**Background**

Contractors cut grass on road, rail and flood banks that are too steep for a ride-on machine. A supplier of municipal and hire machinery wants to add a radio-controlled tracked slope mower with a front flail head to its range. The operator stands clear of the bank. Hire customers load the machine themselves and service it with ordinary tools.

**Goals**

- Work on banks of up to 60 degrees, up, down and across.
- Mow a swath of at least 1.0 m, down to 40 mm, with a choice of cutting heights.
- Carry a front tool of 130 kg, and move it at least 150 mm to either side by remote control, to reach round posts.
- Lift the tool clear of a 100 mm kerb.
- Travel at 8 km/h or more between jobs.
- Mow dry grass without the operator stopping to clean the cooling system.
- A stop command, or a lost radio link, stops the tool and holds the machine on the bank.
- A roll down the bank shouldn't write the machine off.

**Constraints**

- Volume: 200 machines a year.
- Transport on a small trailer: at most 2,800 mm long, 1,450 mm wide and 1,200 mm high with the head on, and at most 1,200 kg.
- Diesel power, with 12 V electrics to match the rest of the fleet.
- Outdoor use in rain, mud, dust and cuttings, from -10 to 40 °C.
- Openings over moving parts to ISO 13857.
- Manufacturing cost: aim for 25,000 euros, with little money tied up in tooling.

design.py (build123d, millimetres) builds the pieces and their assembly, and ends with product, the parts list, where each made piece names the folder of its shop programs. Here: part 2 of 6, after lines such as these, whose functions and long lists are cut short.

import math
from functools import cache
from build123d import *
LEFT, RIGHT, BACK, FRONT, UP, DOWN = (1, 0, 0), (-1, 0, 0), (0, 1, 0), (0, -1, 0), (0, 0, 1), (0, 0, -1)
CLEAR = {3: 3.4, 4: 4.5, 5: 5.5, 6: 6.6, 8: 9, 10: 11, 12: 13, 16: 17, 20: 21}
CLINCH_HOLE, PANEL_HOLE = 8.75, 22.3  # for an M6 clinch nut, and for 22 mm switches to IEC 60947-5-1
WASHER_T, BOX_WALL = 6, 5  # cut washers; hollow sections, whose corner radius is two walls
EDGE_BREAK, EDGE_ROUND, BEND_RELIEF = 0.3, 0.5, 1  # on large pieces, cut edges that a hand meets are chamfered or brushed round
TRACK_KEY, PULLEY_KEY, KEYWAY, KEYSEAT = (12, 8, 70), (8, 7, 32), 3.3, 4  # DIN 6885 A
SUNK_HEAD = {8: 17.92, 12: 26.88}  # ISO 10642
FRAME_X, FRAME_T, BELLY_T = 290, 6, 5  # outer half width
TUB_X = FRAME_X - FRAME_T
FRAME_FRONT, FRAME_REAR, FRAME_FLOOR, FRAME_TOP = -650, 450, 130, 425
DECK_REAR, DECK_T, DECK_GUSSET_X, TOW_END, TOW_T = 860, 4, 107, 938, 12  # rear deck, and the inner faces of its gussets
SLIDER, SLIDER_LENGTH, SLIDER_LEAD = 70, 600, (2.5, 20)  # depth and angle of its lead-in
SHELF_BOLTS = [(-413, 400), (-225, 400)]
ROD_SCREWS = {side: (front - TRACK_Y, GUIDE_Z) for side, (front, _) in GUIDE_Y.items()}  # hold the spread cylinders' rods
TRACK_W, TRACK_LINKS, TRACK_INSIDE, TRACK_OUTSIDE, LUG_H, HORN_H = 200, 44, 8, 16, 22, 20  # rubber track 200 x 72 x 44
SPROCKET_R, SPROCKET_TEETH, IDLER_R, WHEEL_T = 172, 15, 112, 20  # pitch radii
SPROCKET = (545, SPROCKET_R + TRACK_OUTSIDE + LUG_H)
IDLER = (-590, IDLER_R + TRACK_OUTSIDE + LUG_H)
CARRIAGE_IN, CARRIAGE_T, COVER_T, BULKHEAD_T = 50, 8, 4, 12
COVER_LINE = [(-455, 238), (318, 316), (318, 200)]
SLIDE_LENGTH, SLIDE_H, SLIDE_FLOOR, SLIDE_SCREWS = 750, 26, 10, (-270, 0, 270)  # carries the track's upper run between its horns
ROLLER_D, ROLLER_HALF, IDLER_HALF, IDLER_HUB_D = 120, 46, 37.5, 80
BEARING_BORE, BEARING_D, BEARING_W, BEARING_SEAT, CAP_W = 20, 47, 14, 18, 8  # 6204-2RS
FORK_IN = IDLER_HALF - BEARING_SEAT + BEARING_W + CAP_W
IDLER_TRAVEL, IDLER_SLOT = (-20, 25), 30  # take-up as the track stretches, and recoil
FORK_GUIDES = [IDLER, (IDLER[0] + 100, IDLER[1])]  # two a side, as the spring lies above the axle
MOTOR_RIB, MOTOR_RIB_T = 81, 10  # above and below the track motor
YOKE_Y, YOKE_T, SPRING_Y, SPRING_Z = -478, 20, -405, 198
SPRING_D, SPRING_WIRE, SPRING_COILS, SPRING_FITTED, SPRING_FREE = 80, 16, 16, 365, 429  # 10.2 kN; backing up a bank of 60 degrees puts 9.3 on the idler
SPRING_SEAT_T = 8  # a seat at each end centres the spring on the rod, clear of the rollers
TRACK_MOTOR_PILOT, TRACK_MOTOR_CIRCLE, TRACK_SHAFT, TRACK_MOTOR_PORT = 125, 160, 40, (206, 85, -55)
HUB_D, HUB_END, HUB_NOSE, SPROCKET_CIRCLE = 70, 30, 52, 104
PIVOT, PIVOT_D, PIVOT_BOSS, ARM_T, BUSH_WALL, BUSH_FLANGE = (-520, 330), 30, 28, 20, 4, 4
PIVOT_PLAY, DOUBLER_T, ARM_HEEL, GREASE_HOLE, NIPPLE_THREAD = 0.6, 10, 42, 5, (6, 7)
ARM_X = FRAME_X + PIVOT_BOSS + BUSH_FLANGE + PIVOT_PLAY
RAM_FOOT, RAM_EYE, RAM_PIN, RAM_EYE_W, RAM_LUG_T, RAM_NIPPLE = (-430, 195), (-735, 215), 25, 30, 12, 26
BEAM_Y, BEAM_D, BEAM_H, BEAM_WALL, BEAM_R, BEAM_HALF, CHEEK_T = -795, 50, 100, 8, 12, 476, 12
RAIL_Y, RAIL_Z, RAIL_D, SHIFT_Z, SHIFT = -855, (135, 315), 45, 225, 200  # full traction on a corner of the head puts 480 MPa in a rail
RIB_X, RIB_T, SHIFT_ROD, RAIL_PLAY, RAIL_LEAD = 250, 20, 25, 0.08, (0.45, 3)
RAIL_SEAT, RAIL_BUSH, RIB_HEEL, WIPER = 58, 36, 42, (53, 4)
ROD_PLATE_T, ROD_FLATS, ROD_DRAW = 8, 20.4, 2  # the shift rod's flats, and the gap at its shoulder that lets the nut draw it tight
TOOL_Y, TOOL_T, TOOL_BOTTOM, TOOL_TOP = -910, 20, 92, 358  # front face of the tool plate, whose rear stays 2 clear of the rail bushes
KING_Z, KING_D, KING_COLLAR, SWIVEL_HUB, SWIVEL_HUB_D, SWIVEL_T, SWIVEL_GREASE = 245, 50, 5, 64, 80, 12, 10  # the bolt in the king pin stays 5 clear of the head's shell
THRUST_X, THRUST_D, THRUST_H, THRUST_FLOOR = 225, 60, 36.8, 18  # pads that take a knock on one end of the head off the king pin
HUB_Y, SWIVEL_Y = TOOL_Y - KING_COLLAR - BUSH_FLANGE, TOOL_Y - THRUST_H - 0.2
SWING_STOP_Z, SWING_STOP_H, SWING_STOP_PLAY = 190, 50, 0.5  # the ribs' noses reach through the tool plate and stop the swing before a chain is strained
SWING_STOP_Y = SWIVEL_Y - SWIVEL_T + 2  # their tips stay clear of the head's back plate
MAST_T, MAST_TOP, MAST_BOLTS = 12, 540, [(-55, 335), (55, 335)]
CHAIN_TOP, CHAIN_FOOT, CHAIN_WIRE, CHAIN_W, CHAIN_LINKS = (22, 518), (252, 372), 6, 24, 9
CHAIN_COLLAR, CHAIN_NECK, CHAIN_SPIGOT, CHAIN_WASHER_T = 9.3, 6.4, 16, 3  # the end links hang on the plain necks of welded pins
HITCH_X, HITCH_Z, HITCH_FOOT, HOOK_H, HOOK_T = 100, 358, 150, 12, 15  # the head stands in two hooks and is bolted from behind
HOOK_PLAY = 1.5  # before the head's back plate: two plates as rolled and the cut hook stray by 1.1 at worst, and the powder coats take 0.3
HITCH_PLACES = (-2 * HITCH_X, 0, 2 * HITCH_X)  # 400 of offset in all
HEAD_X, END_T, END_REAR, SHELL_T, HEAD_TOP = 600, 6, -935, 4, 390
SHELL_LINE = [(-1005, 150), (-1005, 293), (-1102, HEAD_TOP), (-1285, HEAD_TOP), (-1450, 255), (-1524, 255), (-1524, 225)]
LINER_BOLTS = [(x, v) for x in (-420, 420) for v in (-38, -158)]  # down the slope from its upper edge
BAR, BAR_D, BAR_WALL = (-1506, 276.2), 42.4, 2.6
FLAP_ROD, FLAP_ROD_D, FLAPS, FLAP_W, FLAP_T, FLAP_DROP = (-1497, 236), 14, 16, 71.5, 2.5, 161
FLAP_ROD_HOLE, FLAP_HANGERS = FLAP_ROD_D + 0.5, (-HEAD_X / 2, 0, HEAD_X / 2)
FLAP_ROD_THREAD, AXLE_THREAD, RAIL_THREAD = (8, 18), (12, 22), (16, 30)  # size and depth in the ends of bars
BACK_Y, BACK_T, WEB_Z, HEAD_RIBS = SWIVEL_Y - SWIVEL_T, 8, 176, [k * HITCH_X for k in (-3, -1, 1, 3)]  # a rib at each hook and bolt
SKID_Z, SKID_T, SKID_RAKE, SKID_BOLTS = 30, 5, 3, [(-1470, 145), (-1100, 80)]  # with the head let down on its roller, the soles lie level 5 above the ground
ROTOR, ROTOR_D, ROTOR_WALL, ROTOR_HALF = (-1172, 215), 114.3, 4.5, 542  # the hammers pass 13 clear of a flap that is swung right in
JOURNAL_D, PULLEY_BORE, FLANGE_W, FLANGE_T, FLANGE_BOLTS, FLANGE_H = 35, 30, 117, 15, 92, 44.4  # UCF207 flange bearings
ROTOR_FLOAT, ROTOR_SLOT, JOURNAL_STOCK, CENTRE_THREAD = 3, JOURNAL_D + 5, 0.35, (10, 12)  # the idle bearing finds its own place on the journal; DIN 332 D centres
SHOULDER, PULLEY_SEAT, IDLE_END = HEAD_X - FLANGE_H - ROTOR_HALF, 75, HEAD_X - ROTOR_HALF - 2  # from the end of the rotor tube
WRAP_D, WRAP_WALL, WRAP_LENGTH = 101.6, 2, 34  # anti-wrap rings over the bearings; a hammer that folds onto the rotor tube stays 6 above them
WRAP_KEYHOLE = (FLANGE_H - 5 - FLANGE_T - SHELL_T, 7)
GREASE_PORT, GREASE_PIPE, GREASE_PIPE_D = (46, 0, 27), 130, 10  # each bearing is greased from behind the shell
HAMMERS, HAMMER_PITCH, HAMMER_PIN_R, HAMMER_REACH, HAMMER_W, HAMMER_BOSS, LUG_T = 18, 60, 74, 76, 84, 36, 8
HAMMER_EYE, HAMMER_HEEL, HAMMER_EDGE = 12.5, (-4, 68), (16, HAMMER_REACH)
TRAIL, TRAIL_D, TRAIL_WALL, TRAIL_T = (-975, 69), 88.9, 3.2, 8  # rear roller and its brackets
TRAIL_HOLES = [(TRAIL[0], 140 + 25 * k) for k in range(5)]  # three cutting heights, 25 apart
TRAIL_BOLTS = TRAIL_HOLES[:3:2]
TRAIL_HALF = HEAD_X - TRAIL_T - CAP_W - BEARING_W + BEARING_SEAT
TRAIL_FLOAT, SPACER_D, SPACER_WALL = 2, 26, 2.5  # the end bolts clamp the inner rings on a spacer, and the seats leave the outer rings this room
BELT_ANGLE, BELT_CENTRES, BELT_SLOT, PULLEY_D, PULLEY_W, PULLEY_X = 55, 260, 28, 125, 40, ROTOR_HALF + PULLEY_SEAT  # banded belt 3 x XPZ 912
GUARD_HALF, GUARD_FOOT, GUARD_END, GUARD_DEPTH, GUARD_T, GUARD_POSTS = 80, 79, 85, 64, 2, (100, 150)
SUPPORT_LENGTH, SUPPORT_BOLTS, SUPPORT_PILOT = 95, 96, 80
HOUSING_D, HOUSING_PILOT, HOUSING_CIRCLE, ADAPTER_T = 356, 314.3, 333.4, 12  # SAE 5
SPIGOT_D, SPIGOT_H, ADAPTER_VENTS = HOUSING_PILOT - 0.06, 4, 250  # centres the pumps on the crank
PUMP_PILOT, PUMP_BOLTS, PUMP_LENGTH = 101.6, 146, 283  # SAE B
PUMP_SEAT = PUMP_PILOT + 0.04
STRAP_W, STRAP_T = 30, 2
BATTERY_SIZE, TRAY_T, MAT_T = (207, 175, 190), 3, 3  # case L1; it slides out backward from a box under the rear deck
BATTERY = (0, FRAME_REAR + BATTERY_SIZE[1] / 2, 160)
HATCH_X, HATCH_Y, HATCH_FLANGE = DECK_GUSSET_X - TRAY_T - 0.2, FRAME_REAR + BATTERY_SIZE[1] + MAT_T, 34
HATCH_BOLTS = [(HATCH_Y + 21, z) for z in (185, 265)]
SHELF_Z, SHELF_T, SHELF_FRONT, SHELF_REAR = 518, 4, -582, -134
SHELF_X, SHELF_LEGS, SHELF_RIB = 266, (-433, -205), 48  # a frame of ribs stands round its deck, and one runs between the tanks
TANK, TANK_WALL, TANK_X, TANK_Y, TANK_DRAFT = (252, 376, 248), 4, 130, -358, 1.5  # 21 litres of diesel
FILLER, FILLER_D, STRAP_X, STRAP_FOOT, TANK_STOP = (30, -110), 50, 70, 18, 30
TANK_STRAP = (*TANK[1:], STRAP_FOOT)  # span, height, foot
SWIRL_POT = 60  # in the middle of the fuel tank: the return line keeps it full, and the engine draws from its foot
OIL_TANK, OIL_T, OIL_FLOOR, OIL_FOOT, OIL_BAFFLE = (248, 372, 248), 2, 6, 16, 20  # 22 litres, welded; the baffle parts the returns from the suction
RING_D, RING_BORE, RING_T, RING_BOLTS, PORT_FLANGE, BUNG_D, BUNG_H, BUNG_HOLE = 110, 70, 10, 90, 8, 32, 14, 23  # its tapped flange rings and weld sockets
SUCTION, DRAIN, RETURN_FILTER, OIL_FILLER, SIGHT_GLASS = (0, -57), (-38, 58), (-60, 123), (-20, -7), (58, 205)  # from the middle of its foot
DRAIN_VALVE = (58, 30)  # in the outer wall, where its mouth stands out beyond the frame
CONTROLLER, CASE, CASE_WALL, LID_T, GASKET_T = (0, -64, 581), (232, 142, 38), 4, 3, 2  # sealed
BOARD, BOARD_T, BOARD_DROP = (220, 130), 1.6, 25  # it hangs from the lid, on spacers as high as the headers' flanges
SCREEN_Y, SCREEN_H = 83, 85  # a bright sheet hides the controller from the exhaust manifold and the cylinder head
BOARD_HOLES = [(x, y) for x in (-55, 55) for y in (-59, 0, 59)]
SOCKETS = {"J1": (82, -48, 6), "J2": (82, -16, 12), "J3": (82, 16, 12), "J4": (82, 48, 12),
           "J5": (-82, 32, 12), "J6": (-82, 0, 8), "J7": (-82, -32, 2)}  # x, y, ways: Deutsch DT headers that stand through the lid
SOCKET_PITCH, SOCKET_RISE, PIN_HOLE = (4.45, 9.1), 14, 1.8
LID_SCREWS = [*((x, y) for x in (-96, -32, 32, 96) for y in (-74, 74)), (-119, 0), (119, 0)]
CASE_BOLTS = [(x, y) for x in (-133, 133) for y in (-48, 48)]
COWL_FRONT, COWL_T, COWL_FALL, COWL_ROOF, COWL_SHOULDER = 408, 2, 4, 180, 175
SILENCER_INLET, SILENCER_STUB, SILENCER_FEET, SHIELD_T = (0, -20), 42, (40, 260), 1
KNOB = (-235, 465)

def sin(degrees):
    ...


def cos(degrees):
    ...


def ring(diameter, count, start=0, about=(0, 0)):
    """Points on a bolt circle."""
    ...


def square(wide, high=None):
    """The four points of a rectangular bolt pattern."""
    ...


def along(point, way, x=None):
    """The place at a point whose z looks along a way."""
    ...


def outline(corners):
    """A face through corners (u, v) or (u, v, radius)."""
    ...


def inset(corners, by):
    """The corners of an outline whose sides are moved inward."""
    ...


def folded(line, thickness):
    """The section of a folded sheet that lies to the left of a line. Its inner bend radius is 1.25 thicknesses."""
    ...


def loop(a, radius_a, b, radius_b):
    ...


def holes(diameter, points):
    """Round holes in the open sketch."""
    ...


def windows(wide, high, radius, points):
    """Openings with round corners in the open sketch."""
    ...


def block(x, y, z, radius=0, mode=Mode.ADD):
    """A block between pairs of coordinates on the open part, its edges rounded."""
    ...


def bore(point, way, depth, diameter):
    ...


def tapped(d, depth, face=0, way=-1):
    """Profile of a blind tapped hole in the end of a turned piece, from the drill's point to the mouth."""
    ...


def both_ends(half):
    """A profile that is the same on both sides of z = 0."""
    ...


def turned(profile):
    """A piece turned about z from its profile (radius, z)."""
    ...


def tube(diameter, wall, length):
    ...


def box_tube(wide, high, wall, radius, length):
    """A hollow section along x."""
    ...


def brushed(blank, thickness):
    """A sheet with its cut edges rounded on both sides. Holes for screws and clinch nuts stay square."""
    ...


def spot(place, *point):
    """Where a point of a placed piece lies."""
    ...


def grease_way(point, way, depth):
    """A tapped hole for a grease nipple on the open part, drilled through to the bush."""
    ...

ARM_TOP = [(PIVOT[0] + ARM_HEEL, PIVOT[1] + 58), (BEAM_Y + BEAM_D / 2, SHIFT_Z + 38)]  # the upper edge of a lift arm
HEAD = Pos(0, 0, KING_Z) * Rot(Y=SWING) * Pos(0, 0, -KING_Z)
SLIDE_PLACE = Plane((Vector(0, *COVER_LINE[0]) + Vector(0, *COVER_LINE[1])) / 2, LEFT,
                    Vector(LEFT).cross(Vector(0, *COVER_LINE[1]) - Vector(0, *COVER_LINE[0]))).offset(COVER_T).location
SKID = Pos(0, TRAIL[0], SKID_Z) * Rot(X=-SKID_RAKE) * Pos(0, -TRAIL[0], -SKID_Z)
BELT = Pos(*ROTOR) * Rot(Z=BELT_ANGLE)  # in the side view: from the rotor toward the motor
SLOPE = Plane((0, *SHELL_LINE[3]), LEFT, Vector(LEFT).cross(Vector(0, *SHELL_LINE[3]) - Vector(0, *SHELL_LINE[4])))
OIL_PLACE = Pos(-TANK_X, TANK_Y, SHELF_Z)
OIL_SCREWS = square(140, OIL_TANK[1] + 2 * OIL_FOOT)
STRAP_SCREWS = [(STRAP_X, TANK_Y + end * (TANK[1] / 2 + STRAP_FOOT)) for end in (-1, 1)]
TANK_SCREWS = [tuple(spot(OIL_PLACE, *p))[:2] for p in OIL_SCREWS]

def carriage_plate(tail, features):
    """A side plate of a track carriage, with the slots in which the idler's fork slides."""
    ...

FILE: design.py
def outer_carriage_plate_blank():
    def openings():
        windows(80, 52, 14, [(SPRING_Y + 5, SPRING_Z)])  # for the spanner on the spring's nut
        windows(150, 66, 14, [(52, 206), (228, 222)])  # for the one on the tension nut; mud falls out here
    return carriage_plate([(335, 78, 30), (335, 325, 30)], openings)


def make_outer_carriage_plate():
    return brushed(outer_carriage_plate_blank(), CARRIAGE_T)


def inner_carriage_blank():
    def seats():
        holes(TRACK_MOTOR_PILOT + 0.3, [SPROCKET])
        holes(CLEAR[12], ring(TRACK_MOTOR_CIRCLE, 4, 45, SPROCKET))
    return carriage_plate([(480, 78, 60), (650, 120, 60), (650, 320, 80), (335, 325, 60)], seats)


def make_inner_carriage_plate():
    with BuildPart() as plate:
        add(inner_carriage_blank())
        with Locations(*(along((side * CARRIAGE_T / 2, *at), (side, 0, 0)) for side, at in ROD_SCREWS.items())):
            CounterSinkHole(CLEAR[12] / 2, SUNK_HEAD[12] / 2, CARRIAGE_T, 90)  # flush, as the recoil spring works beside it
    return plate.part


def make_carriage_cover():
    with BuildPart() as cover:
        with BuildSketch(Plane.YZ):
            add(folded(COVER_LINE, COVER_T))
        extrude(amount=CARRIAGE_IN, both=True)
        with BuildSketch(SLIDE_PLACE), Locations(*((0, v) for v in SLIDE_SCREWS)):
            Circle(CLINCH_HOLE / 2)
        extrude(amount=-COVER_T, mode=Mode.SUBTRACT)
    return cover.part


def slide_blank():
    half = SLIDE_LENGTH / 2
    with BuildPart() as blank:
        with BuildSketch(Plane.YZ):
            add(outline([(-half, 0), (half, 0), (half, SLIDE_FLOOR, 3), (half - 60, SLIDE_H, 100), (60 - half, SLIDE_H, 100), (-half, SLIDE_FLOOR, 3)]))
        extrude(amount=WHEEL_T / 2, both=True)
    return blank.part


def make_track_slide():
    """The track's iron cores ride on it, and its horns stay 6 clear of the cover."""
    with BuildPart() as slide:
        add(slide_blank())
        with Locations(*((0, v, SLIDE_H) for v in SLIDE_SCREWS)):
            CounterBoreHole(CLEAR[6] / 2, CLEAR[12] / 2, SLIDE_H - SLIDE_FLOOR)
    return slide.part


def make_spring_bulkhead():
    with BuildPart() as bulkhead:
        with BuildSketch():
            Rectangle(2 * CARRIAGE_IN, SPRING_D + 30)
            holes(20.5, [(0, 0)])
        extrude(amount=BULKHEAD_T)
    return bulkhead.part


def make_motor_rib():
    """Stiffens the end of the inner plate that carries the track motor."""
    with BuildPart() as rib:
        with BuildSketch():
            add(outline([(0, 130), (14, 130, 5), (50, 230, 60), (50, 500, 60), (14, 600, 5), (0, 600)]))
        extrude(amount=MOTOR_RIB_T / 2, both=True)
    return rib.part


def make_slider():
    deep, angle = SLIDER_LEAD
    edge, run = SLIDER / 2 - deep, 2 * deep * cos(angle) / sin(angle)
    with BuildPart() as slider:
        add(box_tube(SLIDER, SLIDER, BOX_WALL, 2 * BOX_WALL, SLIDER_LENGTH))
        for turn in range(0, 360, 90):
            with BuildSketch(Rot(X=turn)):
                add(outline([(SLIDER_LENGTH, edge), (SLIDER_LENGTH, edge + 2 * deep), (SLIDER_LENGTH - run, edge + 2 * deep)]))
            extrude(amount=SLIDER, both=True, mode=Mode.SUBTRACT)
    return slider.part


def bearing_seat(half, depth=BEARING_SEAT):
    """Profile from the through bore to the end face of a wheel that runs on 6204 bearings."""
    r = BEARING_D / 2 - 0.01  # N7
    return [(20, half - depth), (r, half - depth), (r, half - 0.8), (r + 0.8, half)]


def make_track_roller():
    rim = ROLLER_D / 2
    return turned(both_ends([*bearing_seat(ROLLER_HALF), (rim - 2, ROLLER_HALF), (rim, ROLLER_HALF - 2), (rim, 29), (36, 29)]))


def wheel_axle(half):
    shoulder, r = half - BEARING_SEAT, BEARING_BORE / 2 - 0.007  # g6, as the inner rings stand still
    end = shoulder + BEARING_W + CAP_W
    return turned(both_ends([*tapped(*AXLE_THREAD, end), (r - 0.8, end), (r, end - 0.8), (r, shoulder), (12.5, shoulder)]))


def make_roller_axle():
    return wheel_axle(ROLLER_HALF)


def make_idler_axle():
    return wheel_axle(IDLER_HALF)


def make_dust_cap():
    return turned([(10.1, 0), (13.5, 0), (13.5, 1), (23, 1), (23, CAP_W - 0.5), (22.5, CAP_W), (10.1, CAP_W)])


def make_idler_hub():
    r = IDLER_HUB_D / 2
    return turned(both_ends([*bearing_seat(IDLER_HALF), (r - 1, IDLER_HALF), (r, IDLER_HALF - 1)]))


def make_idler_wheel():
    with BuildPart() as wheel:
        with BuildSketch():
            Circle(IDLER_R - TRACK_INSIDE)
            holes(IDLER_HUB_D + 0.3, [(0, 0)])
            holes(28, ring(140, 6))
        extrude(amount=WHEEL_T / 2, both=True)
    return wheel.part


def make_fork_arm():
    y, z = IDLER
    with BuildPart() as arm:
        with BuildSketch(Plane.YZ):
            add(outline([(y - 28, z - 26, 22), (YOKE_Y + 14, z - 26, 15), (YOKE_Y + 14, SPRING_Z + 30), (YOKE_Y - 20, SPRING_Z + 30, 20), (y - 28, z + 22, 22)]))
            holes(CLEAR[12], FORK_GUIDES)
        extrude(amount=CARRIAGE_T / 2, both=True)
    return arm.part


def make_fork_yoke():
    with BuildPart() as yoke:
        with BuildSketch():
            Rectangle(2 * FORK_IN, 60)
            holes(20, [(0, 0)])
        extrude(amount=YOKE_T)
    return yoke.part


def make_slide_bush():
    r = IDLER_SLOT / 2 - 0.3
    return turned([(6.5, 0), (r - 0.5, 0), (r, 0.5), (r, 9), (22, 9), (22, 13), (21, 14), (6.5, 14)])


def make_spring_seat():
    r = SPRING_D / 2 - SPRING_WIRE - 1
    return turned([(10.25, -SPRING_SEAT_T), (SPRING_D / 2, -SPRING_SEAT_T), (SPRING_D / 2, 0), (r, 0), (r, 11), (r - 1, 12), (10.25, 12)])


def make_recoil_spring():
    """At full recoil it gives 14.2 kN and bears 564 MPa, a static load to EN 13906-1."""
    return tube(SPRING_D, SPRING_WIRE, SPRING_FITTED)


def make_sprocket():
    root = SPROCKET_R - TRACK_INSIDE
    with BuildPart() as sprocket:
        with BuildSketch():
            Circle(root)
            with PolarLocations(0, SPROCKET_TEETH, -90):
                add(outline([(root - 4, -17), (root + 22, -8, 6), (root + 22, 8, 6), (root - 4, 17)]))
            holes(HUB_D + 0.3, [(0, 0)])
            holes(CLEAR[12], ring(SPROCKET_CIRCLE, 6))
            holes(62, ring(212, 6, 30))
        extrude(amount=WHEEL_T / 2, both=True)
    return sprocket.part


def make_sprocket_hub():
    r, seat, face = TRACK_SHAFT / 2, HUB_D / 2, -WHEEL_T / 2
    with BuildPart() as hub:
        add(turned([(r + 1, -HUB_END), (65, -HUB_END), (66, 1 - HUB_END), (66, face), (seat, face), (seat, HUB_NOSE - 1), (seat - 1, HUB_NOSE), (r, HUB_NOSE), (r, 1 - HUB_END)]))
        for x, y in ring(SPROCKET_CIRCLE, 6, 30):
            bore((x, y, face), DOWN, HUB_END, 12)
        block((0, r + KEYWAY), (-TRACK_KEY[0] / 2, TRACK_KEY[0] / 2), (-HUB_END, HUB_NOSE), mode=Mode.SUBTRACT)
    return hub.part


def end_washer(diameter, bolt, thickness=WASHER_T):
    with BuildPart() as washer:
        with BuildSketch():
            Circle(diameter / 2)
            holes(CLEAR[bolt], [(0, 0)])
        extrude(amount=thickness)
    return washer.part


def make_end_washer():
    return end_washer(56, 16)


def make_king_pin_washer():
    return end_washer(72, 16)


# ======== Lift, side shift and swing


def flanged_bush(bore_d, length, greased_at):
    """A bronze bush, 0.08 tight in its seat, which closes its bore to size. The flange lies below z = 0."""
    r, seat, rim = bore_d / 2 + 0.03, bore_d / 2 + BUSH_WALL + 0.04, bore_d / 2 + 9
    with BuildPart() as bush:
        add(turned([(r + 0.5, -BUSH_FLANGE), (rim, -BUSH_FLANGE), (rim, 0), (seat, 0), (seat, length - 1), (seat - 0.5, length), (r + 0.5, length), (r, length - 0.5), (r, 0.5 - BUSH_FLANGE)]))
        bore((0, 0, greased_at), LEFT, rim, GREASE_HOLE)
    return bush.part


def make_pivot_bush():
    return flanged_bush(PIVOT_D, ARM_T, ARM_T / 2)


def make_rail_bush():
    """0.08 tight in its seat, it keeps 0.2 of play on the rail. Each end takes a wiper."""
    r, seat, (wiper, deep) = RAIL_D / 2 + 0.12, RAIL_SEAT / 2 + 0.04, WIPER
    with BuildPart() as bush:
        add(turned([(wiper / 2, -BUSH_FLANGE), (33, -BUSH_FLANGE), (33, 0), (seat, 0), (seat, RAIL_BUSH - 1), (seat - 0.5, RAIL_BUSH), (wiper / 2, RAIL_BUSH),
                    (wiper / 2, RAIL_BUSH - deep), (r + 0.5, RAIL_BUSH - deep), (r, RAIL_BUSH - deep - 0.5), (r, 0.5), (r + 0.5, 0), (wiper / 2, 0)]))
        bore((0, 0, RIB_T / 2), LEFT, RAIL_SEAT, GREASE_HOLE)
    return bush.part


def make_swivel_bush():
    return flanged_bush(KING_D, SWIVEL_HUB, SWIVEL_GREASE)


def make_pivot_pin():
    r, length = PIVOT_D / 2 - 0.04, ARM_X + ARM_T + PIVOT_PLAY - (FRAME_X + PIVOT_BOSS - 12)
    return turned([(8.5, -6), (23, -6), (24, -5), (24, 0), (r, 0), (r, length - 1), (r - 1, length), (8.5, length)])


def make_lift_arm():
    (y, z), beam = PIVOT, BEAM_Y + BEAM_D / 2
    with BuildPart() as arm:
        with BuildSketch(Plane.YZ):
            add(outline([(beam, SHIFT_Z - 38), (beam + 50, SHIFT_Z - 38, 60), (y + ARM_HEEL, z - 26, 36), (*ARM_TOP[0], 36), ARM_TOP[1]]))
            holes(PIVOT_D + 2 * BUSH_WALL, [PIVOT])
        extrude(amount=ARM_T / 2, both=True)
        grease_way((0, y + ARM_HEEL, z), FRONT, ARM_HEEL)
    return arm.part


def make_lift_beam():
    return box_tube(BEAM_D, BEAM_H, BEAM_WALL, BEAM_R, 2 * BEAM_HALF)


def make_lift_cheek():
    low, high = RAIL_Z
    with BuildPart() as cheek:
        with BuildSketch(Plane.YZ):
            add(outline([(RAIL_Y - 33, low - 38, 25), (RAIL_Y + 33, low - 38, 25), (BEAM_Y + 33, SHIFT_Z - 58, 10), (BEAM_Y + 33, SHIFT_Z + 58, 10),
                         (RAIL_Y + 33, high + 38, 25), (RAIL_Y - 33, high + 38, 25)]))
            holes(RAIL_D, [(RAIL_Y, z) for z in RAIL_Z])
            with Locations((RAIL_Y - 30, SHIFT_Z)):
                SlotCenterToCenter(60, SHIFT_ROD + 0.4, mode=Mode.SUBTRACT)
        extrude(amount=CHEEK_T / 2, both=True)
    return cheek.part


def make_rail_end_plate():
    """Bolted to both rails. Its slot opens to the rear, so it shuts the cheek's slot, and it keys the flats of the shift rod."""
    with BuildPart() as plate:
        with BuildSketch(Plane.YZ):
            add(loop((RAIL_Y, RAIL_Z[0]), 31, (RAIL_Y, RAIL_Z[1]), 31))
            holes(CLEAR[16], [(RAIL_Y, z) for z in RAIL_Z])
            windows(ROD_FLATS + 60.4, ROD_FLATS + 0.4, 3, [(RAIL_Y + 30, SHIFT_Z)])
        extrude(amount=ROD_PLATE_T / 2, both=True)
    return plate.part


def make_rod_washer():
    return end_washer(50, 20)


def make_ram_lug():
    reach = RAM_EYE[0] - BEAM_Y - BEAM_D / 2
    with BuildPart() as lug:
        with BuildSketch(Plane.YZ):
            add(outline([(reach, -36), (reach, 28), (-28, 28, 26), (-28, -28, 26)]))
            holes(RAM_PIN, [(0, 0)])
        extrude(amount=RAM_LUG_T / 2, both=True)
    return lug.part


def make_ram_pin():
    r, length = RAM_PIN / 2 - 0.1, RAM_EYE_W + 2 * RAM_LUG_T + 2
    return turned([(0, -5), (16, -5), (17, -4), (17, 0), (r, 0), (r, length - 1), (r - 1, length), *reversed(tapped(10, 18, length))])


def make_pin_washer():
    return end_washer(36, 10)


def tapped_bar(diameter, length, thread, depth):
    """A length of bright bar with a tapped hole in each end."""
    return turned(both_ends([*tapped(thread, depth, length / 2), (diameter / 2, length / 2)]))


def make_rail():
    """Of quenched and tempered bar, whose core yields at 650 MPa, with an induction-hardened skin."""
    r, half, (drop, lead) = (RAIL_D - RAIL_PLAY) / 2, BEAM_HALF + CHEEK_T, RAIL_LEAD
    return turned(both_ends([*tapped(*RAIL_THREAD, half), (r - drop, half), (r, half - lead)]))


def make_tool_plate():
    with BuildPart() as plate:
        with BuildSketch(Plane.XZ):
            with Locations((0, (TOOL_TOP + TOOL_BOTTOM) / 2)):
                RectangleRounded(2 * (RIB_X + RIB_T) + 20, TOOL_TOP - TOOL_BOTTOM, 8)
            holes(KING_D + 0.3, [(0, KING_Z)])
            holes(12, MAST_BOLTS)
            holes(10, [(side * THRUST_X, KING_Z) for side in (1, -1)])
            windows(48, 50, 16, [(side * HITCH_X, HITCH_Z) for side in (1, -1)])  # for the socket on the hitch bolts
            windows(4 * RIB_T, SWING_STOP_H + 2 * SWING_STOP_PLAY, 1.5, [(side * (RIB_X - SWING_STOP_PLAY + 2 * RIB_T), SWING_STOP_Z - SWING_STOP_H / 2) for side in (1, -1)])  # for the ribs' noses
        extrude(amount=-TOOL_T)
    return plate.part


def make_tool_rib():
    (low, high), front, heel = RAIL_Z, TOOL_Y + TOOL_T, RAIL_Y + RIB_HEEL
    with BuildPart() as rib:
        with BuildSketch(Plane.YZ):
            add(outline([(front, low - 39), (heel, low - 39, 30), (heel, low + 20, 20), (RAIL_Y + 30, low + 38, 20), (RAIL_Y + 30, high - 38, 20),
                         (heel, high - 20, 20), (heel, high + 39, 30), (front, high + 39),
                         (front, SWING_STOP_Z), (SWING_STOP_Y, SWING_STOP_Z), (SWING_STOP_Y, SWING_STOP_Z - SWING_STOP_H, 20), (front, SWING_STOP_Z - SWING_STOP_H)]))
            holes(RAIL_SEAT, [(RAIL_Y, z) for z in RAIL_Z])
            with Locations((RAIL_Y + 30, SHIFT_Z)):
                SlotCenterToCenter(60, SHIFT_ROD + 3, mode=Mode.SUBTRACT)
        extrude(amount=RIB_T / 2, both=True)
        for z in RAIL_Z:
            grease_way((0, heel, z), FRONT, RIB_HEEL)
    return rib.part


def make_king_pin():
    r, end = KING_D / 2 - 0.04, KING_COLLAR + BUSH_FLANGE + SWIVEL_HUB + 0.3
    return turned([(0, -TOOL_T), (KING_D / 2 - 1, -TOOL_T), (KING_D / 2, 1 - TOOL_T), (KING_D / 2, 0), (44, 0), (44, KING_COLLAR - 1), (43, KING_COLLAR),
                   (r, KING_COLLAR), (r, end - 1), (r - 1, end), *reversed(tapped(16, 30, end))])


def make_mast():
    half = [(76, 312, 8), (76, 356, 14), (21, 382, 20), (21, MAST_TOP - 66, 14), (42, MAST_TOP - 42, 10), (42, MAST_TOP, 8)]
    with BuildPart() as mast:
        with BuildSketch(Plane.XZ):
            add(outline([*half, *((-x, z, r) for x, z, r in reversed(half))]))
            holes(CLEAR[12], MAST_BOLTS)
            holes(CHAIN_SPIGOT + 0.3, [(side * CHAIN_TOP[0], CHAIN_TOP[1]) for side in (1, -1)])
        extrude(amount=MAST_T)
    return mast.part


def make_thrust_pad():
    r = THRUST_D / 2
    return turned([(CLEAR[10] / 2, 0), (r, 0), (r, THRUST_H - 2), (r - 2, THRUST_H), (10.5, THRUST_H), (10.5, THRUST_FLOOR), (CLEAR[10] / 2, THRUST_FLOOR)])


def make_chain_pin():
    r, spigot, end = CHAIN_W / 2 - CHAIN_WIRE - 0.1, CHAIN_SPIGOT / 2, CHAIN_COLLAR + CHAIN_NECK
    return turned([(0, -9), (spigot - 1, -9), (spigot, -8), (spigot, 0), (11, 0), (11, CHAIN_COLLAR), (r, CHAIN_COLLAR), (r, end - 0.4), (r - 0.4, end), *reversed(tapped(6, 10, end))])


def make_chain_washer():
    return end_washer(20, 6, CHAIN_WASHER_T)


def swivel_plate_blank():
    x, z = CHAIN_FOOT
    inner, outer = (tuple(spot(HEAD.inverse(), u, 0, SWING_STOP_Z))[::2] for u in (RIB_X - 10, RIB_X + RIB_T))  # this edge lands flat on a rib's nose
    half = [(HITCH_X + 35, HITCH_FOOT, 15), (*inner, 20), (*outer, 3), (x + 20, z + 18, 12)]
    with BuildPart() as plate:
        with BuildSketch(Plane.XZ):
            add(outline([*half, *((-u, v, r) for u, v, r in reversed(half))]))
            holes(SWIVEL_HUB_D + 0.3, [(0, KING_Z)])
            holes(CLEAR[16], [(side * HITCH_X, HITCH_Z) for side in (1, -1)])
            holes(CHAIN_SPIGOT + 0.3, [(x, z), (-x, z)])
        extrude(amount=SWIVEL_T)
    return plate.part


def make_swivel_plate():
    return brushed(swivel_plate_blank(), SWIVEL_T)

def make_hitch_hook():
    jaw, top, low = BACK_Y - BACK_T - HOOK_PLAY, HITCH_FOOT + HOOK_H, HITCH_FOOT - 22
    with BuildPart() as hook:
        with BuildSketch(Plane.YZ):
            add(outline([(SWIVEL_Y, HITCH_FOOT + 55), (SWIVEL_Y + 10, HITCH_FOOT + 55), (SWIVEL_Y + 22, top, 20), (SWIVEL_Y + 22, low, 14), (jaw - 20, low, 12),
                         (jaw - 20, top, 4), (jaw - 4, top), (jaw, top - 4), (jaw, HITCH_FOOT), (SWIVEL_Y, HITCH_FOOT)]))
        extrude(amount=HOOK_T / 2, both=True)
    return hook.part


def make_swivel_hub():
    r, seat = SWIVEL_HUB_D / 2, KING_D / 2 + BUSH_WALL
    with BuildPart() as hub:
        add(turned([(seat + 0.5, 0), (r - 0.5, 0), (r, 0.5), (r, SWIVEL_HUB - 1), (r - 1, SWIVEL_HUB), (seat, SWIVEL_HUB), (seat, 0.5)]))
        grease_way((r, 0, SWIVEL_GREASE), RIGHT, r)
    return hub.part


# ======== Flail head


def head_shell_blank():
    with BuildPart() as shell:
        with BuildSketch(Plane.YZ):
            add(folded(SHELL_LINE, SHELL_T))
        extrude(amount=HEAD_X, both=True)
        with BuildSketch(SLOPE):
            with Locations(*LINER_BOLTS):
                Circle(CLEAR[10] / 2)
        extrude(amount=-SHELL_T, mode=Mode.SUBTRACT)
        for side in (1, -1):
            bore((side * (HEAD_X - GREASE_PORT[2]), SHELL_LINE[0][0], ROTOR[1]), FRONT, SHELL_T, CLEAR[GREASE_PIPE_D])
    return shell.part


def make_head_shell():
    return brushed(head_shell_blank(), SHELL_T)


def make_wear_liner():
    with BuildPart() as liner:
        with BuildSketch():
            with Locations((0, -98)):
                RectangleRounded(890, 156, 8)
            holes(CLEAR[10], LINER_BOLTS)
        extrude(amount=-SHELL_T)
    return liner.part


def end_plate(side, top, features=lambda: None):
    """An end of the head. The rotor's journal comes up through the slot."""
    with BuildPart() as plate:
        with BuildSketch(Plane.YZ):
            add(outline([(-1534, 304, 24), (-1534, 205, 20), (-1506, 80, 20), (END_REAR, 50, 15), *top, (-1290, HEAD_TOP + 8, 20), (-1410, 304, 30)]))
            with Locations((ROTOR[0], ROTOR[1] - 100)):
                SlotCenterToCenter(200, ROTOR_SLOT, rotation=90, mode=Mode.SUBTRACT)
            holes(CLEAR[12], [*((ROTOR[0] + u, ROTOR[1] + v) for u, v in square(FLANGE_BOLTS)), *TRAIL_BOLTS])
            with Locations((TRAIL[0], TRAIL[1] - 20)):
                SlotCenterToCenter(40, 28, rotation=90, mode=Mode.SUBTRACT)  # for the head of the roller's bolt
            holes(CLEAR[8], SKID_BOLTS)
            holes(FLAP_ROD_HOLE, [FLAP_ROD])
            features()
        extrude(amount=END_T / 2, both=True)
        with Locations(*(along((-side * END_T / 2, y, z), (-side, 0, 0)) for y, z in SKID_BOLTS)):
            CounterSinkHole(CLEAR[8] / 2, SUNK_HEAD[8] / 2, END_T, 90)  # flush, as the flaps swing past
    return plate.part


def make_idle_end_plate():
    return end_plate(-1, [(END_REAR, 250, 40), (-1050, 425, 25), (-1120, 425, 25), (-1160, HEAD_TOP + 8, 30)], lambda: holes(24, [(-1072, 398)]))


def make_drive_end_plate():
    def motor_seat():
        with Locations(BELT * Pos(BELT_CENTRES, 0)):
            SlotCenterToCenter(BELT_SLOT, SUPPORT_PILOT + 1, mode=Mode.SUBTRACT)
            with Locations(*square(SUPPORT_BOLTS)):
                SlotCenterToCenter(BELT_SLOT, CLEAR[10], mode=Mode.SUBTRACT)
        holes(CLEAR[8], [spot(BELT, u, 0) for u in GUARD_POSTS])
    end = BELT_CENTRES + GUARD_END
    ear = [(*tuple(spot(BELT, u, v))[:2], 6) for u, v in ((end, -GUARD_HALF), (end, GUARD_HALF), (165, GUARD_HALF))]
    return end_plate(1, [(END_REAR, 400, 30), *ear], motor_seat)


def make_motor_gusset():
    with BuildPart() as gusset:
        with BuildSketch():
            add(outline([(0, 0), (0, 155), (-14, 155, 5), (-32, 62, 100), (-60, 0)]))
        extrude(amount=SHELL_T)
    return gusset.part


def make_tension_lug():
    with BuildPart() as lug:
        with BuildSketch():
            add(outline([(0, -30), (0, 72), (-34, 72, 8), (-34, -30, 8)]))
            holes(CLEAR[8], [(-13, 0)])
        extrude(amount=END_T)
    return lug.part


def head_deck_blank():
    half = [(438, -1218, 6), (438, -1185, 10), (320, -1160, 100), (232, -1020, 100), (212, BACK_Y, 6)]
    with BuildPart() as deck:
        with BuildSketch():
            add(outline([*half, *((-x, y, r) for x, y, r in reversed(half))]))
        extrude(amount=SHELL_T)
    return deck.part


def make_head_deck():
    return brushed(head_deck_blank(), SHELL_T)


def head_back_plate_blank():
    end = HEAD_RIBS[-1] + 26
    half = [(end, HITCH_FOOT, 8), (end, HITCH_Z + 20, 10), (225, HITCH_Z + 20, 10), (212, HEAD_TOP, 0)]
    with BuildPart() as plate:
        with BuildSketch(Plane.XZ):
            add(outline([*half, *((-x, z, r) for x, z, r in reversed(half))]))
            windows(SWIVEL_HUB_D + 20, SWIVEL_HUB_D + 20 + HOOK_H, 45, [(x, KING_Z - HOOK_H / 2) for x in HITCH_PLACES])
            holes(CLEAR[16], [(x, HITCH_Z) for x in HEAD_RIBS])
        extrude(amount=BACK_T)
    return plate.part


def make_head_back_plate():
    return brushed(head_back_plate_blank(), BACK_T)


def make_head_rib():
    wall, knee = SHELL_LINE[1]
    with BuildPart() as rib:
        with BuildSketch(Plane.YZ):
            add(outline([(wall, WEB_Z), (BACK_Y - BACK_T, WEB_Z), (BACK_Y - BACK_T, knee + 32), (wall - 32, knee + 32), (wall, knee)]))
        extrude(amount=END_T / 2, both=True)
    return rib.part


def make_head_web():
    """Closes the box behind the shell, and takes the push of the hitch's hooks."""
    deep = BACK_Y - BACK_T - SHELL_LINE[0][0]
    with BuildPart() as web:
        with BuildSketch():
            Rectangle(2 * HEAD_RIBS[-1] + 30, deep, align=(Align.CENTER, Align.MAX))
            holes(20, [(x, -deep / 2) for x in HITCH_PLACES])  # drains
        extrude(amount=-SHELL_T)
    return web.part


def make_front_bar():
    return tube(BAR_D, BAR_WALL, 2 * HEAD_X)


def make_flap_rod():
    return tapped_bar(FLAP_ROD_D, 2 * (HEAD_X + END_T), *FLAP_ROD_THREAD)


def make_flap_hanger():
    top = SHELL_LINE[5][1] - SHELL_T - FLAP_ROD[1]
    with BuildPart() as hanger:
        with BuildSketch(Plane.YZ):
            add(outline([(-16, top), (-16, -15, 12), (14, -15, 12), (36, top)]))
            holes(FLAP_ROD_HOLE, [(0, 0)])
        extrude(amount=FLAP_T / 2, both=True)
    return hanger.part


def make_flap():
    inner = FLAP_ROD_D / 2 + 0.5
    with BuildPart() as flap:
        with BuildSketch(Plane.YZ):
            Circle(inner + FLAP_T)
            Circle(inner, mode=Mode.SUBTRACT)
            Rectangle(20, 20, align=Align.MAX, mode=Mode.SUBTRACT)
            with Locations((-inner, 0)):
                Rectangle(FLAP_T, FLAP_DROP, align=Align.MAX)
        extrude(amount=FLAP_W / 2, both=True)
        fillet(flap.edges().filter_by(Axis.Y).group_by(Axis.Z)[0], 4)
    return flap.part


def skid(side):
    """A runner that is folded under the end plate, with its toe turned up. x = 0 is the plate's outer face."""
    def raked(points):
        return [(*tuple(spot(SKID.inverse(), 0, y, z))[1:], *radius) for y, z, *radius in points]

    heel, toe, bend = -1075, -1486, 2.25 * SKID_T
    with BuildPart() as runner:
        with BuildSketch(Plane.XZ.offset(-heel)):
            add(folded([(-42, SKID_Z), (SKID_T, SKID_Z), (SKID_T, 60)], SKID_T))
        extrude(amount=heel - toe)
        with BuildSketch(Plane.YZ):
            add(outline([(heel, 60), (heel, 92, 10), (-1400, 92, 30), *raked([(-1470, 254, 12), (-1526, 254, 12), (-1526, 116, 20)]), (toe, 60)]))
            holes(CLEAR[8], raked([*SKID_BOLTS, FLAP_ROD]))
        extrude(amount=SKID_T)
        with BuildSketch(Plane.YZ.offset(-42)):
            add(folded([(toe - 50, SKID_Z + 22), (toe - 16, SKID_Z), (toe, SKID_Z)], SKID_T))
        extrude(amount=42 + SKID_T - bend - BEND_RELIEF)
        if side < 0:
            mirror(about=Plane.YZ, mode=Mode.REPLACE)
    return runner.part


def make_left_skid():
    return brushed(skid(1), SKID_T)


def make_right_skid():
    return brushed(skid(-1), SKID_T)


def make_slot_filler():
    """Welded to a skid, it shuts the end plate's slot under the journal."""
    with BuildPart() as filler:
        with BuildSketch(Plane.YZ):
            with Locations((0, -79)):
                Rectangle(ROTOR_SLOT - 2, 134)
            Circle(ROTOR_SLOT / 2 + 1, mode=Mode.SUBTRACT)
        extrude(amount=SKID_T / 2, both=True)
    return filler.part


def make_rotor_tube():
    return tube(ROTOR_D, ROTOR_WALL, 2 * ROTOR_HALF)


def rotor_stub(seats, stock):
    """From the plug in the rotor tube, over the flange that runs in the anti-wrap ring, to the seats. z = 0 is the end of the tube."""
    plug, (r, end) = ROTOR_D / 2 - ROTOR_WALL - 0.2, seats[-1]
    return turned([(0, -30), (plug - 1, -30), (plug, -29), (plug, 0), (plug + 1.5, 0), (plug + 1.5, 1.5), (47, 1.5), (47, SHOULDER - ROTOR_FLOAT), *seats[:-1], (r, end - 1 - stock), (r - 1 - stock, end),
                   *reversed(tapped(*CENTRE_THREAD, end))])


def idle_stub(stock):
    """With stock on the journal, for grinding once the rotor is welded."""
    r = JOURNAL_D / 2 + stock
    return rotor_stub([(r, SHOULDER - ROTOR_FLOAT), (r, IDLE_END)], stock)


def drive_stub(stock):
    r, pulley = JOURNAL_D / 2 + stock, PULLEY_BORE / 2 + stock
    return rotor_stub([(22.5, SHOULDER - ROTOR_FLOAT), (22.5, SHOULDER), (r, SHOULDER), (r, PULLEY_SEAT - 1 - stock), (r - 1 - stock, PULLEY_SEAT),
                       (pulley, PULLEY_SEAT), (pulley, PULLEY_SEAT + PULLEY_W)], stock)


def make_idle_stub():
    return idle_stub(0)


def make_drive_stub():
    with BuildPart() as stub:
        add(drive_stub(0))
        with BuildSketch(Plane.YZ.offset(PULLEY_BORE / 2 - KEYSEAT)):
            with Locations((0, PULLEY_SEAT + PULLEY_W / 2)):
                SlotOverall(PULLEY_KEY[2], PULLEY_KEY[0], rotation=90)
        extrude(amount=KEYSEAT, mode=Mode.SUBTRACT)
    return stub.part


def make_wrap_ring():
    """Stands still round the bearing and laps the stub's flange. The key reaches the bearing's set screws through its cross hole."""
    with BuildPart() as shroud:
        add(tube(WRAP_D, WRAP_WALL, WRAP_LENGTH))
        for way in (FRONT, BACK):
            bore((0, 0, WRAP_KEYHOLE[0]), way, WRAP_D, WRAP_KEYHOLE[1])
        bore((0, 0, GREASE_PORT[2] - FLANGE_T - SHELL_T), LEFT, WRAP_D, CLEAR[GREASE_PIPE_D])
    return shroud.part


def make_wrap_ring_plate():
    with BuildPart() as plate:
        with BuildSketch():
            RectangleRounded(FLANGE_W + 3, FLANGE_W + 3, 12)
            holes(WRAP_D - 2 * WRAP_WALL, [(0, 0)])
            holes(CLEAR[12], square(FLANGE_BOLTS))
        extrude(amount=SHELL_T)
    return plate.part


def make_rotor_lug():
    with BuildPart() as lug:
        with BuildSketch(Plane.YZ):
            add(loop((0, 30), 26, (0, HAMMER_PIN_R), 18))
            Circle(ROTOR_D / 2, mode=Mode.SUBTRACT)
            Rectangle(120, 92, mode=Mode.SUBTRACT)
            holes(12.3, [(0, HAMMER_PIN_R)])
        extrude(amount=LUG_T / 2, both=True)
    return lug.part


def hammer_blank():
    """The hammer before its eye is drilled: the pin lies along x, the blade points to +z and its edge to +y."""
    neck, half = HAMMER_BOSS / 2, HAMMER_W / 2
    with BuildPart() as blank:
        with BuildSketch(Plane.YZ):
            add(outline([(-8, 0), (8, 0), (3, 30, 40), (5, 58, 20), (17, HAMMER_REACH - 2.5), HAMMER_EDGE, (*HAMMER_HEEL, 8), (-8, 36, 40)]))
            Circle(14)
        extrude(amount=half, both=True)
        with BuildSketch(Plane.XZ):
            side = [(neck, -20, 0), (neck, 26, 20), (half, 54, 12), (half, HAMMER_REACH + 5, 0)]
            add(outline([*side, *((-x, z, r) for x, z, r in reversed(side))]))
        extrude(amount=20, both=True, taper=5, mode=Mode.INTERSECT)
    return blank.part


def make_hammer():
    with BuildPart() as hammer:
        add(hammer_blank())
        bore((-HAMMER_BOSS / 2, 0, 0), LEFT, HAMMER_BOSS, HAMMER_EYE)
    return hammer.part


def make_roller_tube():
    return tube(TRAIL_D, TRAIL_WALL, 2 * (TRAIL_HALF - 30))


def make_roller_end():
    plug = TRAIL_D / 2 - TRAIL_WALL - 0.2
    return turned([*bearing_seat(30, BEARING_SEAT + TRAIL_FLOAT), (41, 30), (42, 29), (42, 0), (plug, 0), (plug, -7), (plug - 1, -8), (20, -8)])


def make_roller_spindle():
    """Ends 1 inside each dust cap, so that its bolts clamp the caps, the inner rings and the spacer."""
    return tapped_bar(BEARING_BORE, 2 * (HEAD_X - TRAIL_T - 1), *AXLE_THREAD)


def make_roller_spacer():
    return tube(SPACER_D, SPACER_WALL, 2 * (TRAIL_HALF - BEARING_SEAT))


def make_roller_bracket():
    with BuildPart() as bracket:
        with BuildSketch(Plane.YZ):
            add(loop(TRAIL, 25, TRAIL_HOLES[-1], 25))
            holes(CLEAR[12], [TRAIL, *TRAIL_HOLES])
        extrude(amount=TRAIL_T / 2, both=True)
    return bracket.part


def belt_guard_blank():
    """A tray whose rim stands just clear of the end plate. x runs from the rotor to the motor."""
    first, last, corner = -GUARD_FOOT, BELT_CENTRES + GUARD_END, 2.25 * GUARD_T + BEND_RELIEF
    with BuildPart() as guard:
        with BuildSketch(Plane.YZ.offset(first + corner)):
            add(folded([(GUARD_HALF, 0.5), (GUARD_HALF, GUARD_DEPTH), (-GUARD_HALF, GUARD_DEPTH), (-GUARD_HALF, 0.5)], GUARD_T))
        extrude(amount=last - first - 2 * corner)
        with BuildSketch(Plane.XZ):
            add(folded([(last, 0.5), (last, GUARD_DEPTH), (first, GUARD_DEPTH), (first, 0.5)], GUARD_T))
        extrude(amount=GUARD_HALF - corner, both=True)
        with BuildSketch(Plane.XY.offset(GUARD_DEPTH)):
            with Locations(*((u, 0) for u in GUARD_POSTS)):
                Circle(CLEAR[8] / 2)
            with Locations((20, 0), (BELT_CENTRES - 20, 0)), GridLocations(18, 0, 5, 1):
                SlotOverall(70, 6, rotation=90)  # vents
        extrude(amount=-GUARD_T, mode=Mode.SUBTRACT)
    return guard.part


def make_belt_guard():
    return brushed(belt_guard_blank(), GUARD_T)


def make_guard_post():
    return tapped_bar(18, GUARD_DEPTH - GUARD_T, 8, 18)


# ======== Shelf, tanks, controller and rear cowl


def adapter_blank():
    with BuildPart() as blank:
        with BuildSketch(Plane.XZ.offset(-SPIGOT_H)):
            Circle(HOUSING_D / 2)
            holes(PUMP_SEAT, [(0, 0)])
            holes(CLEAR[10], ring(HOUSING_CIRCLE, 8, 22.5))
            holes(CLEAR[8], ring(ADAPTER_VENTS, 4, 45))
            holes(12, ring(PUMP_BOLTS, 2))
        extrude(amount=ADAPTER_T + SPIGOT_H)
    return blank.part


def make_pump_adapter():
    """SAE 5 flywheel housing to SAE B pump."""
    with BuildPart() as adapter:
        add(adapter_blank())
        with BuildSketch(Plane.XZ):
            Circle(HOUSING_D / 2)
            holes(SPIGOT_D, [(0, 0)])
        extrude(amount=-SPIGOT_H, mode=Mode.SUBTRACT)
    return adapter.part


def make_hood_post():
    return tube(18, 5, 30)


def make_tank_shelf():
    (front, rear), bend = SHELF_LEGS, TUB_X - 2.25 * SHELF_T
    half = [(SHELF_X, SHELF_FRONT, 0), (SHELF_X, front, 8), (bend, front, 0), (bend, rear, 0), (SHELF_X, rear, 8), (SHELF_X, SHELF_REAR, 0)]
    with BuildPart() as shelf:
        with BuildSketch(Plane.XZ.offset(-rear)):
            add(folded([(TUB_X, 385), (TUB_X, SHELF_Z), (-TUB_X, SHELF_Z), (-TUB_X, 385)], SHELF_T))
        extrude(amount=rear - front)
        with BuildSketch(Plane.XY.offset(SHELF_Z)):
            add(outline([*half, *((-x, y, r) for x, y, r in reversed(half))]))
        extrude(amount=-SHELF_T)
        for at, diameter in ((SUCTION, RING_D + 12), (DRAIN, BUNG_D + 10)):
            bore(spot(OIL_PLACE, *at), DOWN, SHELF_T, diameter)
        for x, y in STRAP_SCREWS + TANK_SCREWS:
            bore((x, y, SHELF_Z), DOWN, SHELF_T, CLINCH_HOLE)
        bore((SHELF_X - 30, SHELF_FRONT + 18, SHELF_Z), DOWN, SHELF_T, 12)  # drain
        for y, z in [*SHELF_BOLTS, KNOB]:
            bore((-TUB_X, y, z), LEFT, 2 * TUB_X, CLEAR[8])
    return shelf.part


def make_shelf_beam():
    """Across an end of the shelf, beside the feet of the oil tank."""
    with BuildPart() as beam:
        with BuildSketch(Plane.XZ):
            add(outline([(-SHELF_X, -SHELF_T), (SHELF_X, -SHELF_T), (SHELF_X, SHELF_RIB, 5), (-SHELF_X, SHELF_RIB, 5)]))
        extrude(amount=SHELF_T / 2, both=True)
    return beam.part


def make_shelf_rail():
    """Carries the beams' ends to a leg. Over the leg it is notched for the oil tank's drain valve."""
    y, z = TANK_Y + DRAIN_VALVE[0], DRAIN_VALVE[1] - BUNG_D / 2 - 6
    with BuildPart() as rail:
        with BuildSketch(Plane.YZ):
            add(outline([(SHELF_FRONT, 0), (SHELF_REAR, 0), (SHELF_REAR, SHELF_RIB), (y + 40, SHELF_RIB, 10), (y + 17, z, 22), (y - 17, z, 22), (y - 40, SHELF_RIB, 10),
                         (SHELF_FRONT, SHELF_RIB)]))
        extrude(amount=SHELF_T / 2, both=True)
    return rail.part


def tank_body(wall):
    """The outside of the fuel tank, or with a wall the room in it. The mould parts at half height."""
    wide, long, high = TANK
    with BuildPart() as body:
        with BuildSketch(Plane.XY.offset(high / 2)):
            RectangleRounded(wide - 2 * wall, long - 2 * wall, 24 - wall)
        extrude(amount=high / 2 - wall, both=True, taper=TANK_DRAFT)
        rims = body.edges().group_by(Axis.Z)
        fillet(rims[0] + rims[-1], 12 - wall)
    return body.part


def tank_ports():
    """The openings in the fuel tank's top: place and diameter."""
    return [(Pos(*FILLER, TANK[2]), FILLER_D), (Pos(0, 0, TANK[2]), SWIRL_POT)]


def make_fuel_tank():
    with BuildPart() as vessel:
        add(tank_body(0))
        add(tank_body(TANK_WALL), mode=Mode.SUBTRACT)
        for place, diameter in tank_ports():
            with Locations(place):
                Cylinder(diameter / 2, 3 * TANK_WALL, mode=Mode.SUBTRACT)
    return vessel.part


def make_oil_tank():
    """Top, end walls and feet in one sheet."""
    wide, long, high = OIL_TANK
    with BuildPart() as jacket:
        with BuildSketch(Plane.YZ):
            add(folded(strap_line(long, high, OIL_FOOT), OIL_T))
        extrude(amount=wide / 2, both=True)
        for x, y in (RETURN_FILTER, OIL_FILLER):
            bore((x, y, high), UP, OIL_T, RING_BORE)
        for x, y in OIL_SCREWS:
            bore((x, y, 0), UP, OIL_T, CLEAR[6])
    return jacket.part


def make_oil_tank_tray():
    """Floor and outer side, welded tight all round into the jacket."""
    wide, long, high = OIL_TANK
    with BuildPart() as tray:
        with BuildSketch(Plane.XZ):
            add(folded([(-wide / 2, high), (-wide / 2, OIL_FLOOR), (wide / 2, OIL_FLOOR)], OIL_T))
        extrude(amount=long / 2, both=True)
        fillet(tray.edges().filter_by(Axis.X).group_by(Axis.Z)[-1], 1.25 * OIL_T)
        for at, diameter in ((SUCTION, RING_BORE), (DRAIN, BUNG_HOLE)):
            bore((*at, OIL_FLOOR), UP, OIL_T, diameter)
        for at in (SIGHT_GLASS, DRAIN_VALVE):
            bore((-wide / 2, *at), LEFT, OIL_T, BUNG_HOLE)
    return tray.part


def make_oil_tank_side():
    _, long, high = OIL_TANK
    with BuildPart() as wall:
        with BuildSketch(Plane.YZ):
            add(outline([(-long / 2, OIL_FLOOR + OIL_T), (long / 2, OIL_FLOOR + OIL_T), (long / 2, high, 1.25 * OIL_T), (-long / 2, high, 1.25 * OIL_T)]))
        extrude(amount=-OIL_T)
    return wall.part


def make_oil_baffle():
    """The oil passes through its lower corners, one of which is covered on any slope."""
    half = OIL_TANK[0] / 2 - OIL_T
    with BuildPart() as baffle:
        with BuildSketch(Plane.XZ):
            add(outline([(70 - half, 0), (half - 70, 0), (half, 70), (half, 190), (-half, 190), (-half, 70)]))
        extrude(amount=OIL_T)
    return baffle.part


def make_tank_ring():
    with BuildPart() as flange:
        with BuildSketch():
            Circle(RING_D / 2)
            holes(RING_BORE, [(0, 0)])
            holes(8, ring(RING_BOLTS, 4, 45))
        extrude(amount=RING_T)
    return flange.part


def strap_line(span, high, foot, off=0):
    """The inner face of a strap, or a line so far off it."""
    half = [(span / 2 + off, high + off), (span / 2 + off, off), (span / 2 + foot + 11, off)]
    return [*((-x, z) for x, z in reversed(half)), *half]


def make_tank_strap():
    span, _, foot = TANK_STRAP
    with BuildPart() as band:
        with BuildSketch(Plane.XZ):
            add(folded(strap_line(*TANK_STRAP), STRAP_T))
        extrude(amount=STRAP_W / 2, both=True)
        for side in (1, -1):
            bore((side * (span / 2 + foot), 0, 0), UP, STRAP_T, CLEAR[6])
    return band.part


def make_battery_tray():
    half, floor = DECK_GUSSET_X, BATTERY[2] - TRAY_T
    with BuildPart() as tray:
        with BuildSketch(Plane.XZ.offset(-FRAME_REAR)):
            add(folded([(-half, 320), (-half, floor), (half, floor), (half, 320)], TRAY_T))
        extrude(amount=FRAME_REAR - HATCH_Y - HATCH_FLANGE)
        for y, z in HATCH_BOLTS:
            bore((-half, y, z), LEFT, 2 * half, CLEAR[8])
        bore(BATTERY, DOWN, TRAY_T, 12)  # drain
    return tray.part


def make_battery_hatch():
    half, back = HATCH_X, HATCH_Y + HATCH_FLANGE
    with BuildPart() as hatch:
        with BuildSketch(Plane.XY.offset(BATTERY[2] + 5)):
            add(folded([(-half, back), (-half, HATCH_Y), (half, HATCH_Y), (half, back)], TRAY_T))
        extrude(amount=232)
        for y, z in HATCH_BOLTS:
            bore((-half, y, z), LEFT, 2 * half, CLEAR[8])
    return hatch.part


def make_battery_strap():
    """A channel on the hatch that reaches over the battery and holds it down."""
    with BuildPart() as strap:
        with BuildSketch(Plane.XZ):
            add(folded([(-30, 24), (-30, 0), (30, 0), (30, 24)], TRAY_T))
        extrude(amount=70)
    return strap.part


def make_tank_stop():
    with BuildPart() as stop:
        with BuildSketch(Plane.YZ):
            add(outline([(SHELF_FRONT, 0), (SHELF_REAR, 0), (SHELF_REAR, TANK_STOP), (SHELF_FRONT, TANK_STOP)]))
        extrude(amount=SHELF_T / 2, both=True)
    return stop.part


def make_controller_tray():
    y, z, web = CONTROLLER[1], CONTROLLER[2] - SHIELD_T, SHELF_REAR - TRAY_T
    with BuildPart() as tray:
        with BuildSketch(Plane.YZ):
            add(folded([(y + 68, z), (web, z), (web, SHELF_Z + TANK_STOP + 2)], TRAY_T))
        extrude(amount=CASE_BOLTS[-1][0] + 12, both=True)
        for u, v in CASE_BOLTS:
            bore((u, y + v, z), DOWN, TRAY_T, CLINCH_HOLE)
    return tray.part


def make_controller_shield():
    """Lies under the controller, whose screws hold it, and stands up behind it with air on both sides."""
    with BuildPart() as shield:
        with BuildSketch(Plane.YZ):
            add(folded([(-62, -SHIELD_T), (SCREEN_Y + SHIELD_T, -SHIELD_T), (SCREEN_Y + SHIELD_T, SCREEN_H)], SHIELD_T))
        extrude(amount=CASE_BOLTS[-1][0] + 22, both=True)
        fillet(shield.edges().filter_by(Axis.Y).group_by(Axis.Z)[-1], 12)
        for x, y in CASE_BOLTS:
            bore((x, y, 0), DOWN, SHIELD_T, CLEAR[6])
    return shield.part


def make_controller_case():
    long, wide, high = CASE
    with BuildPart() as case:
        with BuildSketch():
            RectangleRounded(long, wide, 5)
            with Locations(*LID_SCREWS):
                Circle(5)
        extrude(amount=high)
        with BuildSketch():
            with Locations(*((0, y) for _, y in CASE_BOLTS[:2])):
                SlotCenterToCenter(2 * CASE_BOLTS[-1][0], 14)
            holes(CLEAR[6], CASE_BOLTS)
        extrude(amount=5)
        with BuildSketch(Plane.XY.offset(CASE_WALL)):
            RectangleRounded(long - 2 * CASE_WALL, wide - 2 * CASE_WALL, 2)
        extrude(amount=high, mode=Mode.SUBTRACT)
        for x, y in LID_SCREWS:
            bore((x, y, high), DOWN, 10, 2.2)
    return case.part


def socket_size(ways):
    """The shroud of a Deutsch DT header."""
    return 2.25 * ways + 12.5, 22


def socket_pins(ways):
    """Two rows, numbered round."""
    count = ways // 2
    return [(row * SOCKET_PITCH[0] * (k - (count - 1) / 2), row * SOCKET_PITCH[1] / 2) for row in (1, -1) for k in range(count)]


def flange_screws(ways, x=0, y=0):
    """The two screws that draw a header's flange up against the gasket."""
    return [(x + side * (socket_size(ways)[0] / 2 + 4.5), y) for side in (1, -1)]


def lid_sheet(thickness):
    with BuildPart() as lid:
        with BuildSketch():
            RectangleRounded(CASE[0] + 18, CASE[1] + 18, 6)
            holes(CLEAR[3], LID_SCREWS + BOARD_HOLES)
            for x, y, ways in SOCKETS.values():
                windows(*(size + 0.6 for size in socket_size(ways)), 3, [(x, y)])
                holes(CLEAR[3], flange_screws(ways, x, y))
        extrude(amount=thickness)
    return lid.part


def make_controller_lid():
    return lid_sheet(LID_T)


def make_lid_gasket():
    """Screws squeeze it on the case's rim, on each header's flange and on each spacer. Their holes are all blind."""
    return lid_sheet(GASKET_T)


def make_controller_board():
    with BuildPart() as board:
        with BuildSketch():
            Rectangle(*BOARD)
            holes(3.2, BOARD_HOLES)
            holes(PIN_HOLE, [(x + u, y + v) for x, y, ways in SOCKETS.values() for u, v in socket_pins(ways)])
        extrude(amount=BOARD_T)
    return board.part


def cowl_line(wall=0):
    half = [(FRAME_X, -560), (FRAME_X, -COWL_SHOULDER), (COWL_ROOF, 0)]
    return [c[:2] for c in inset([*half, *((-x, z) for x, z in reversed(half))], wall)]
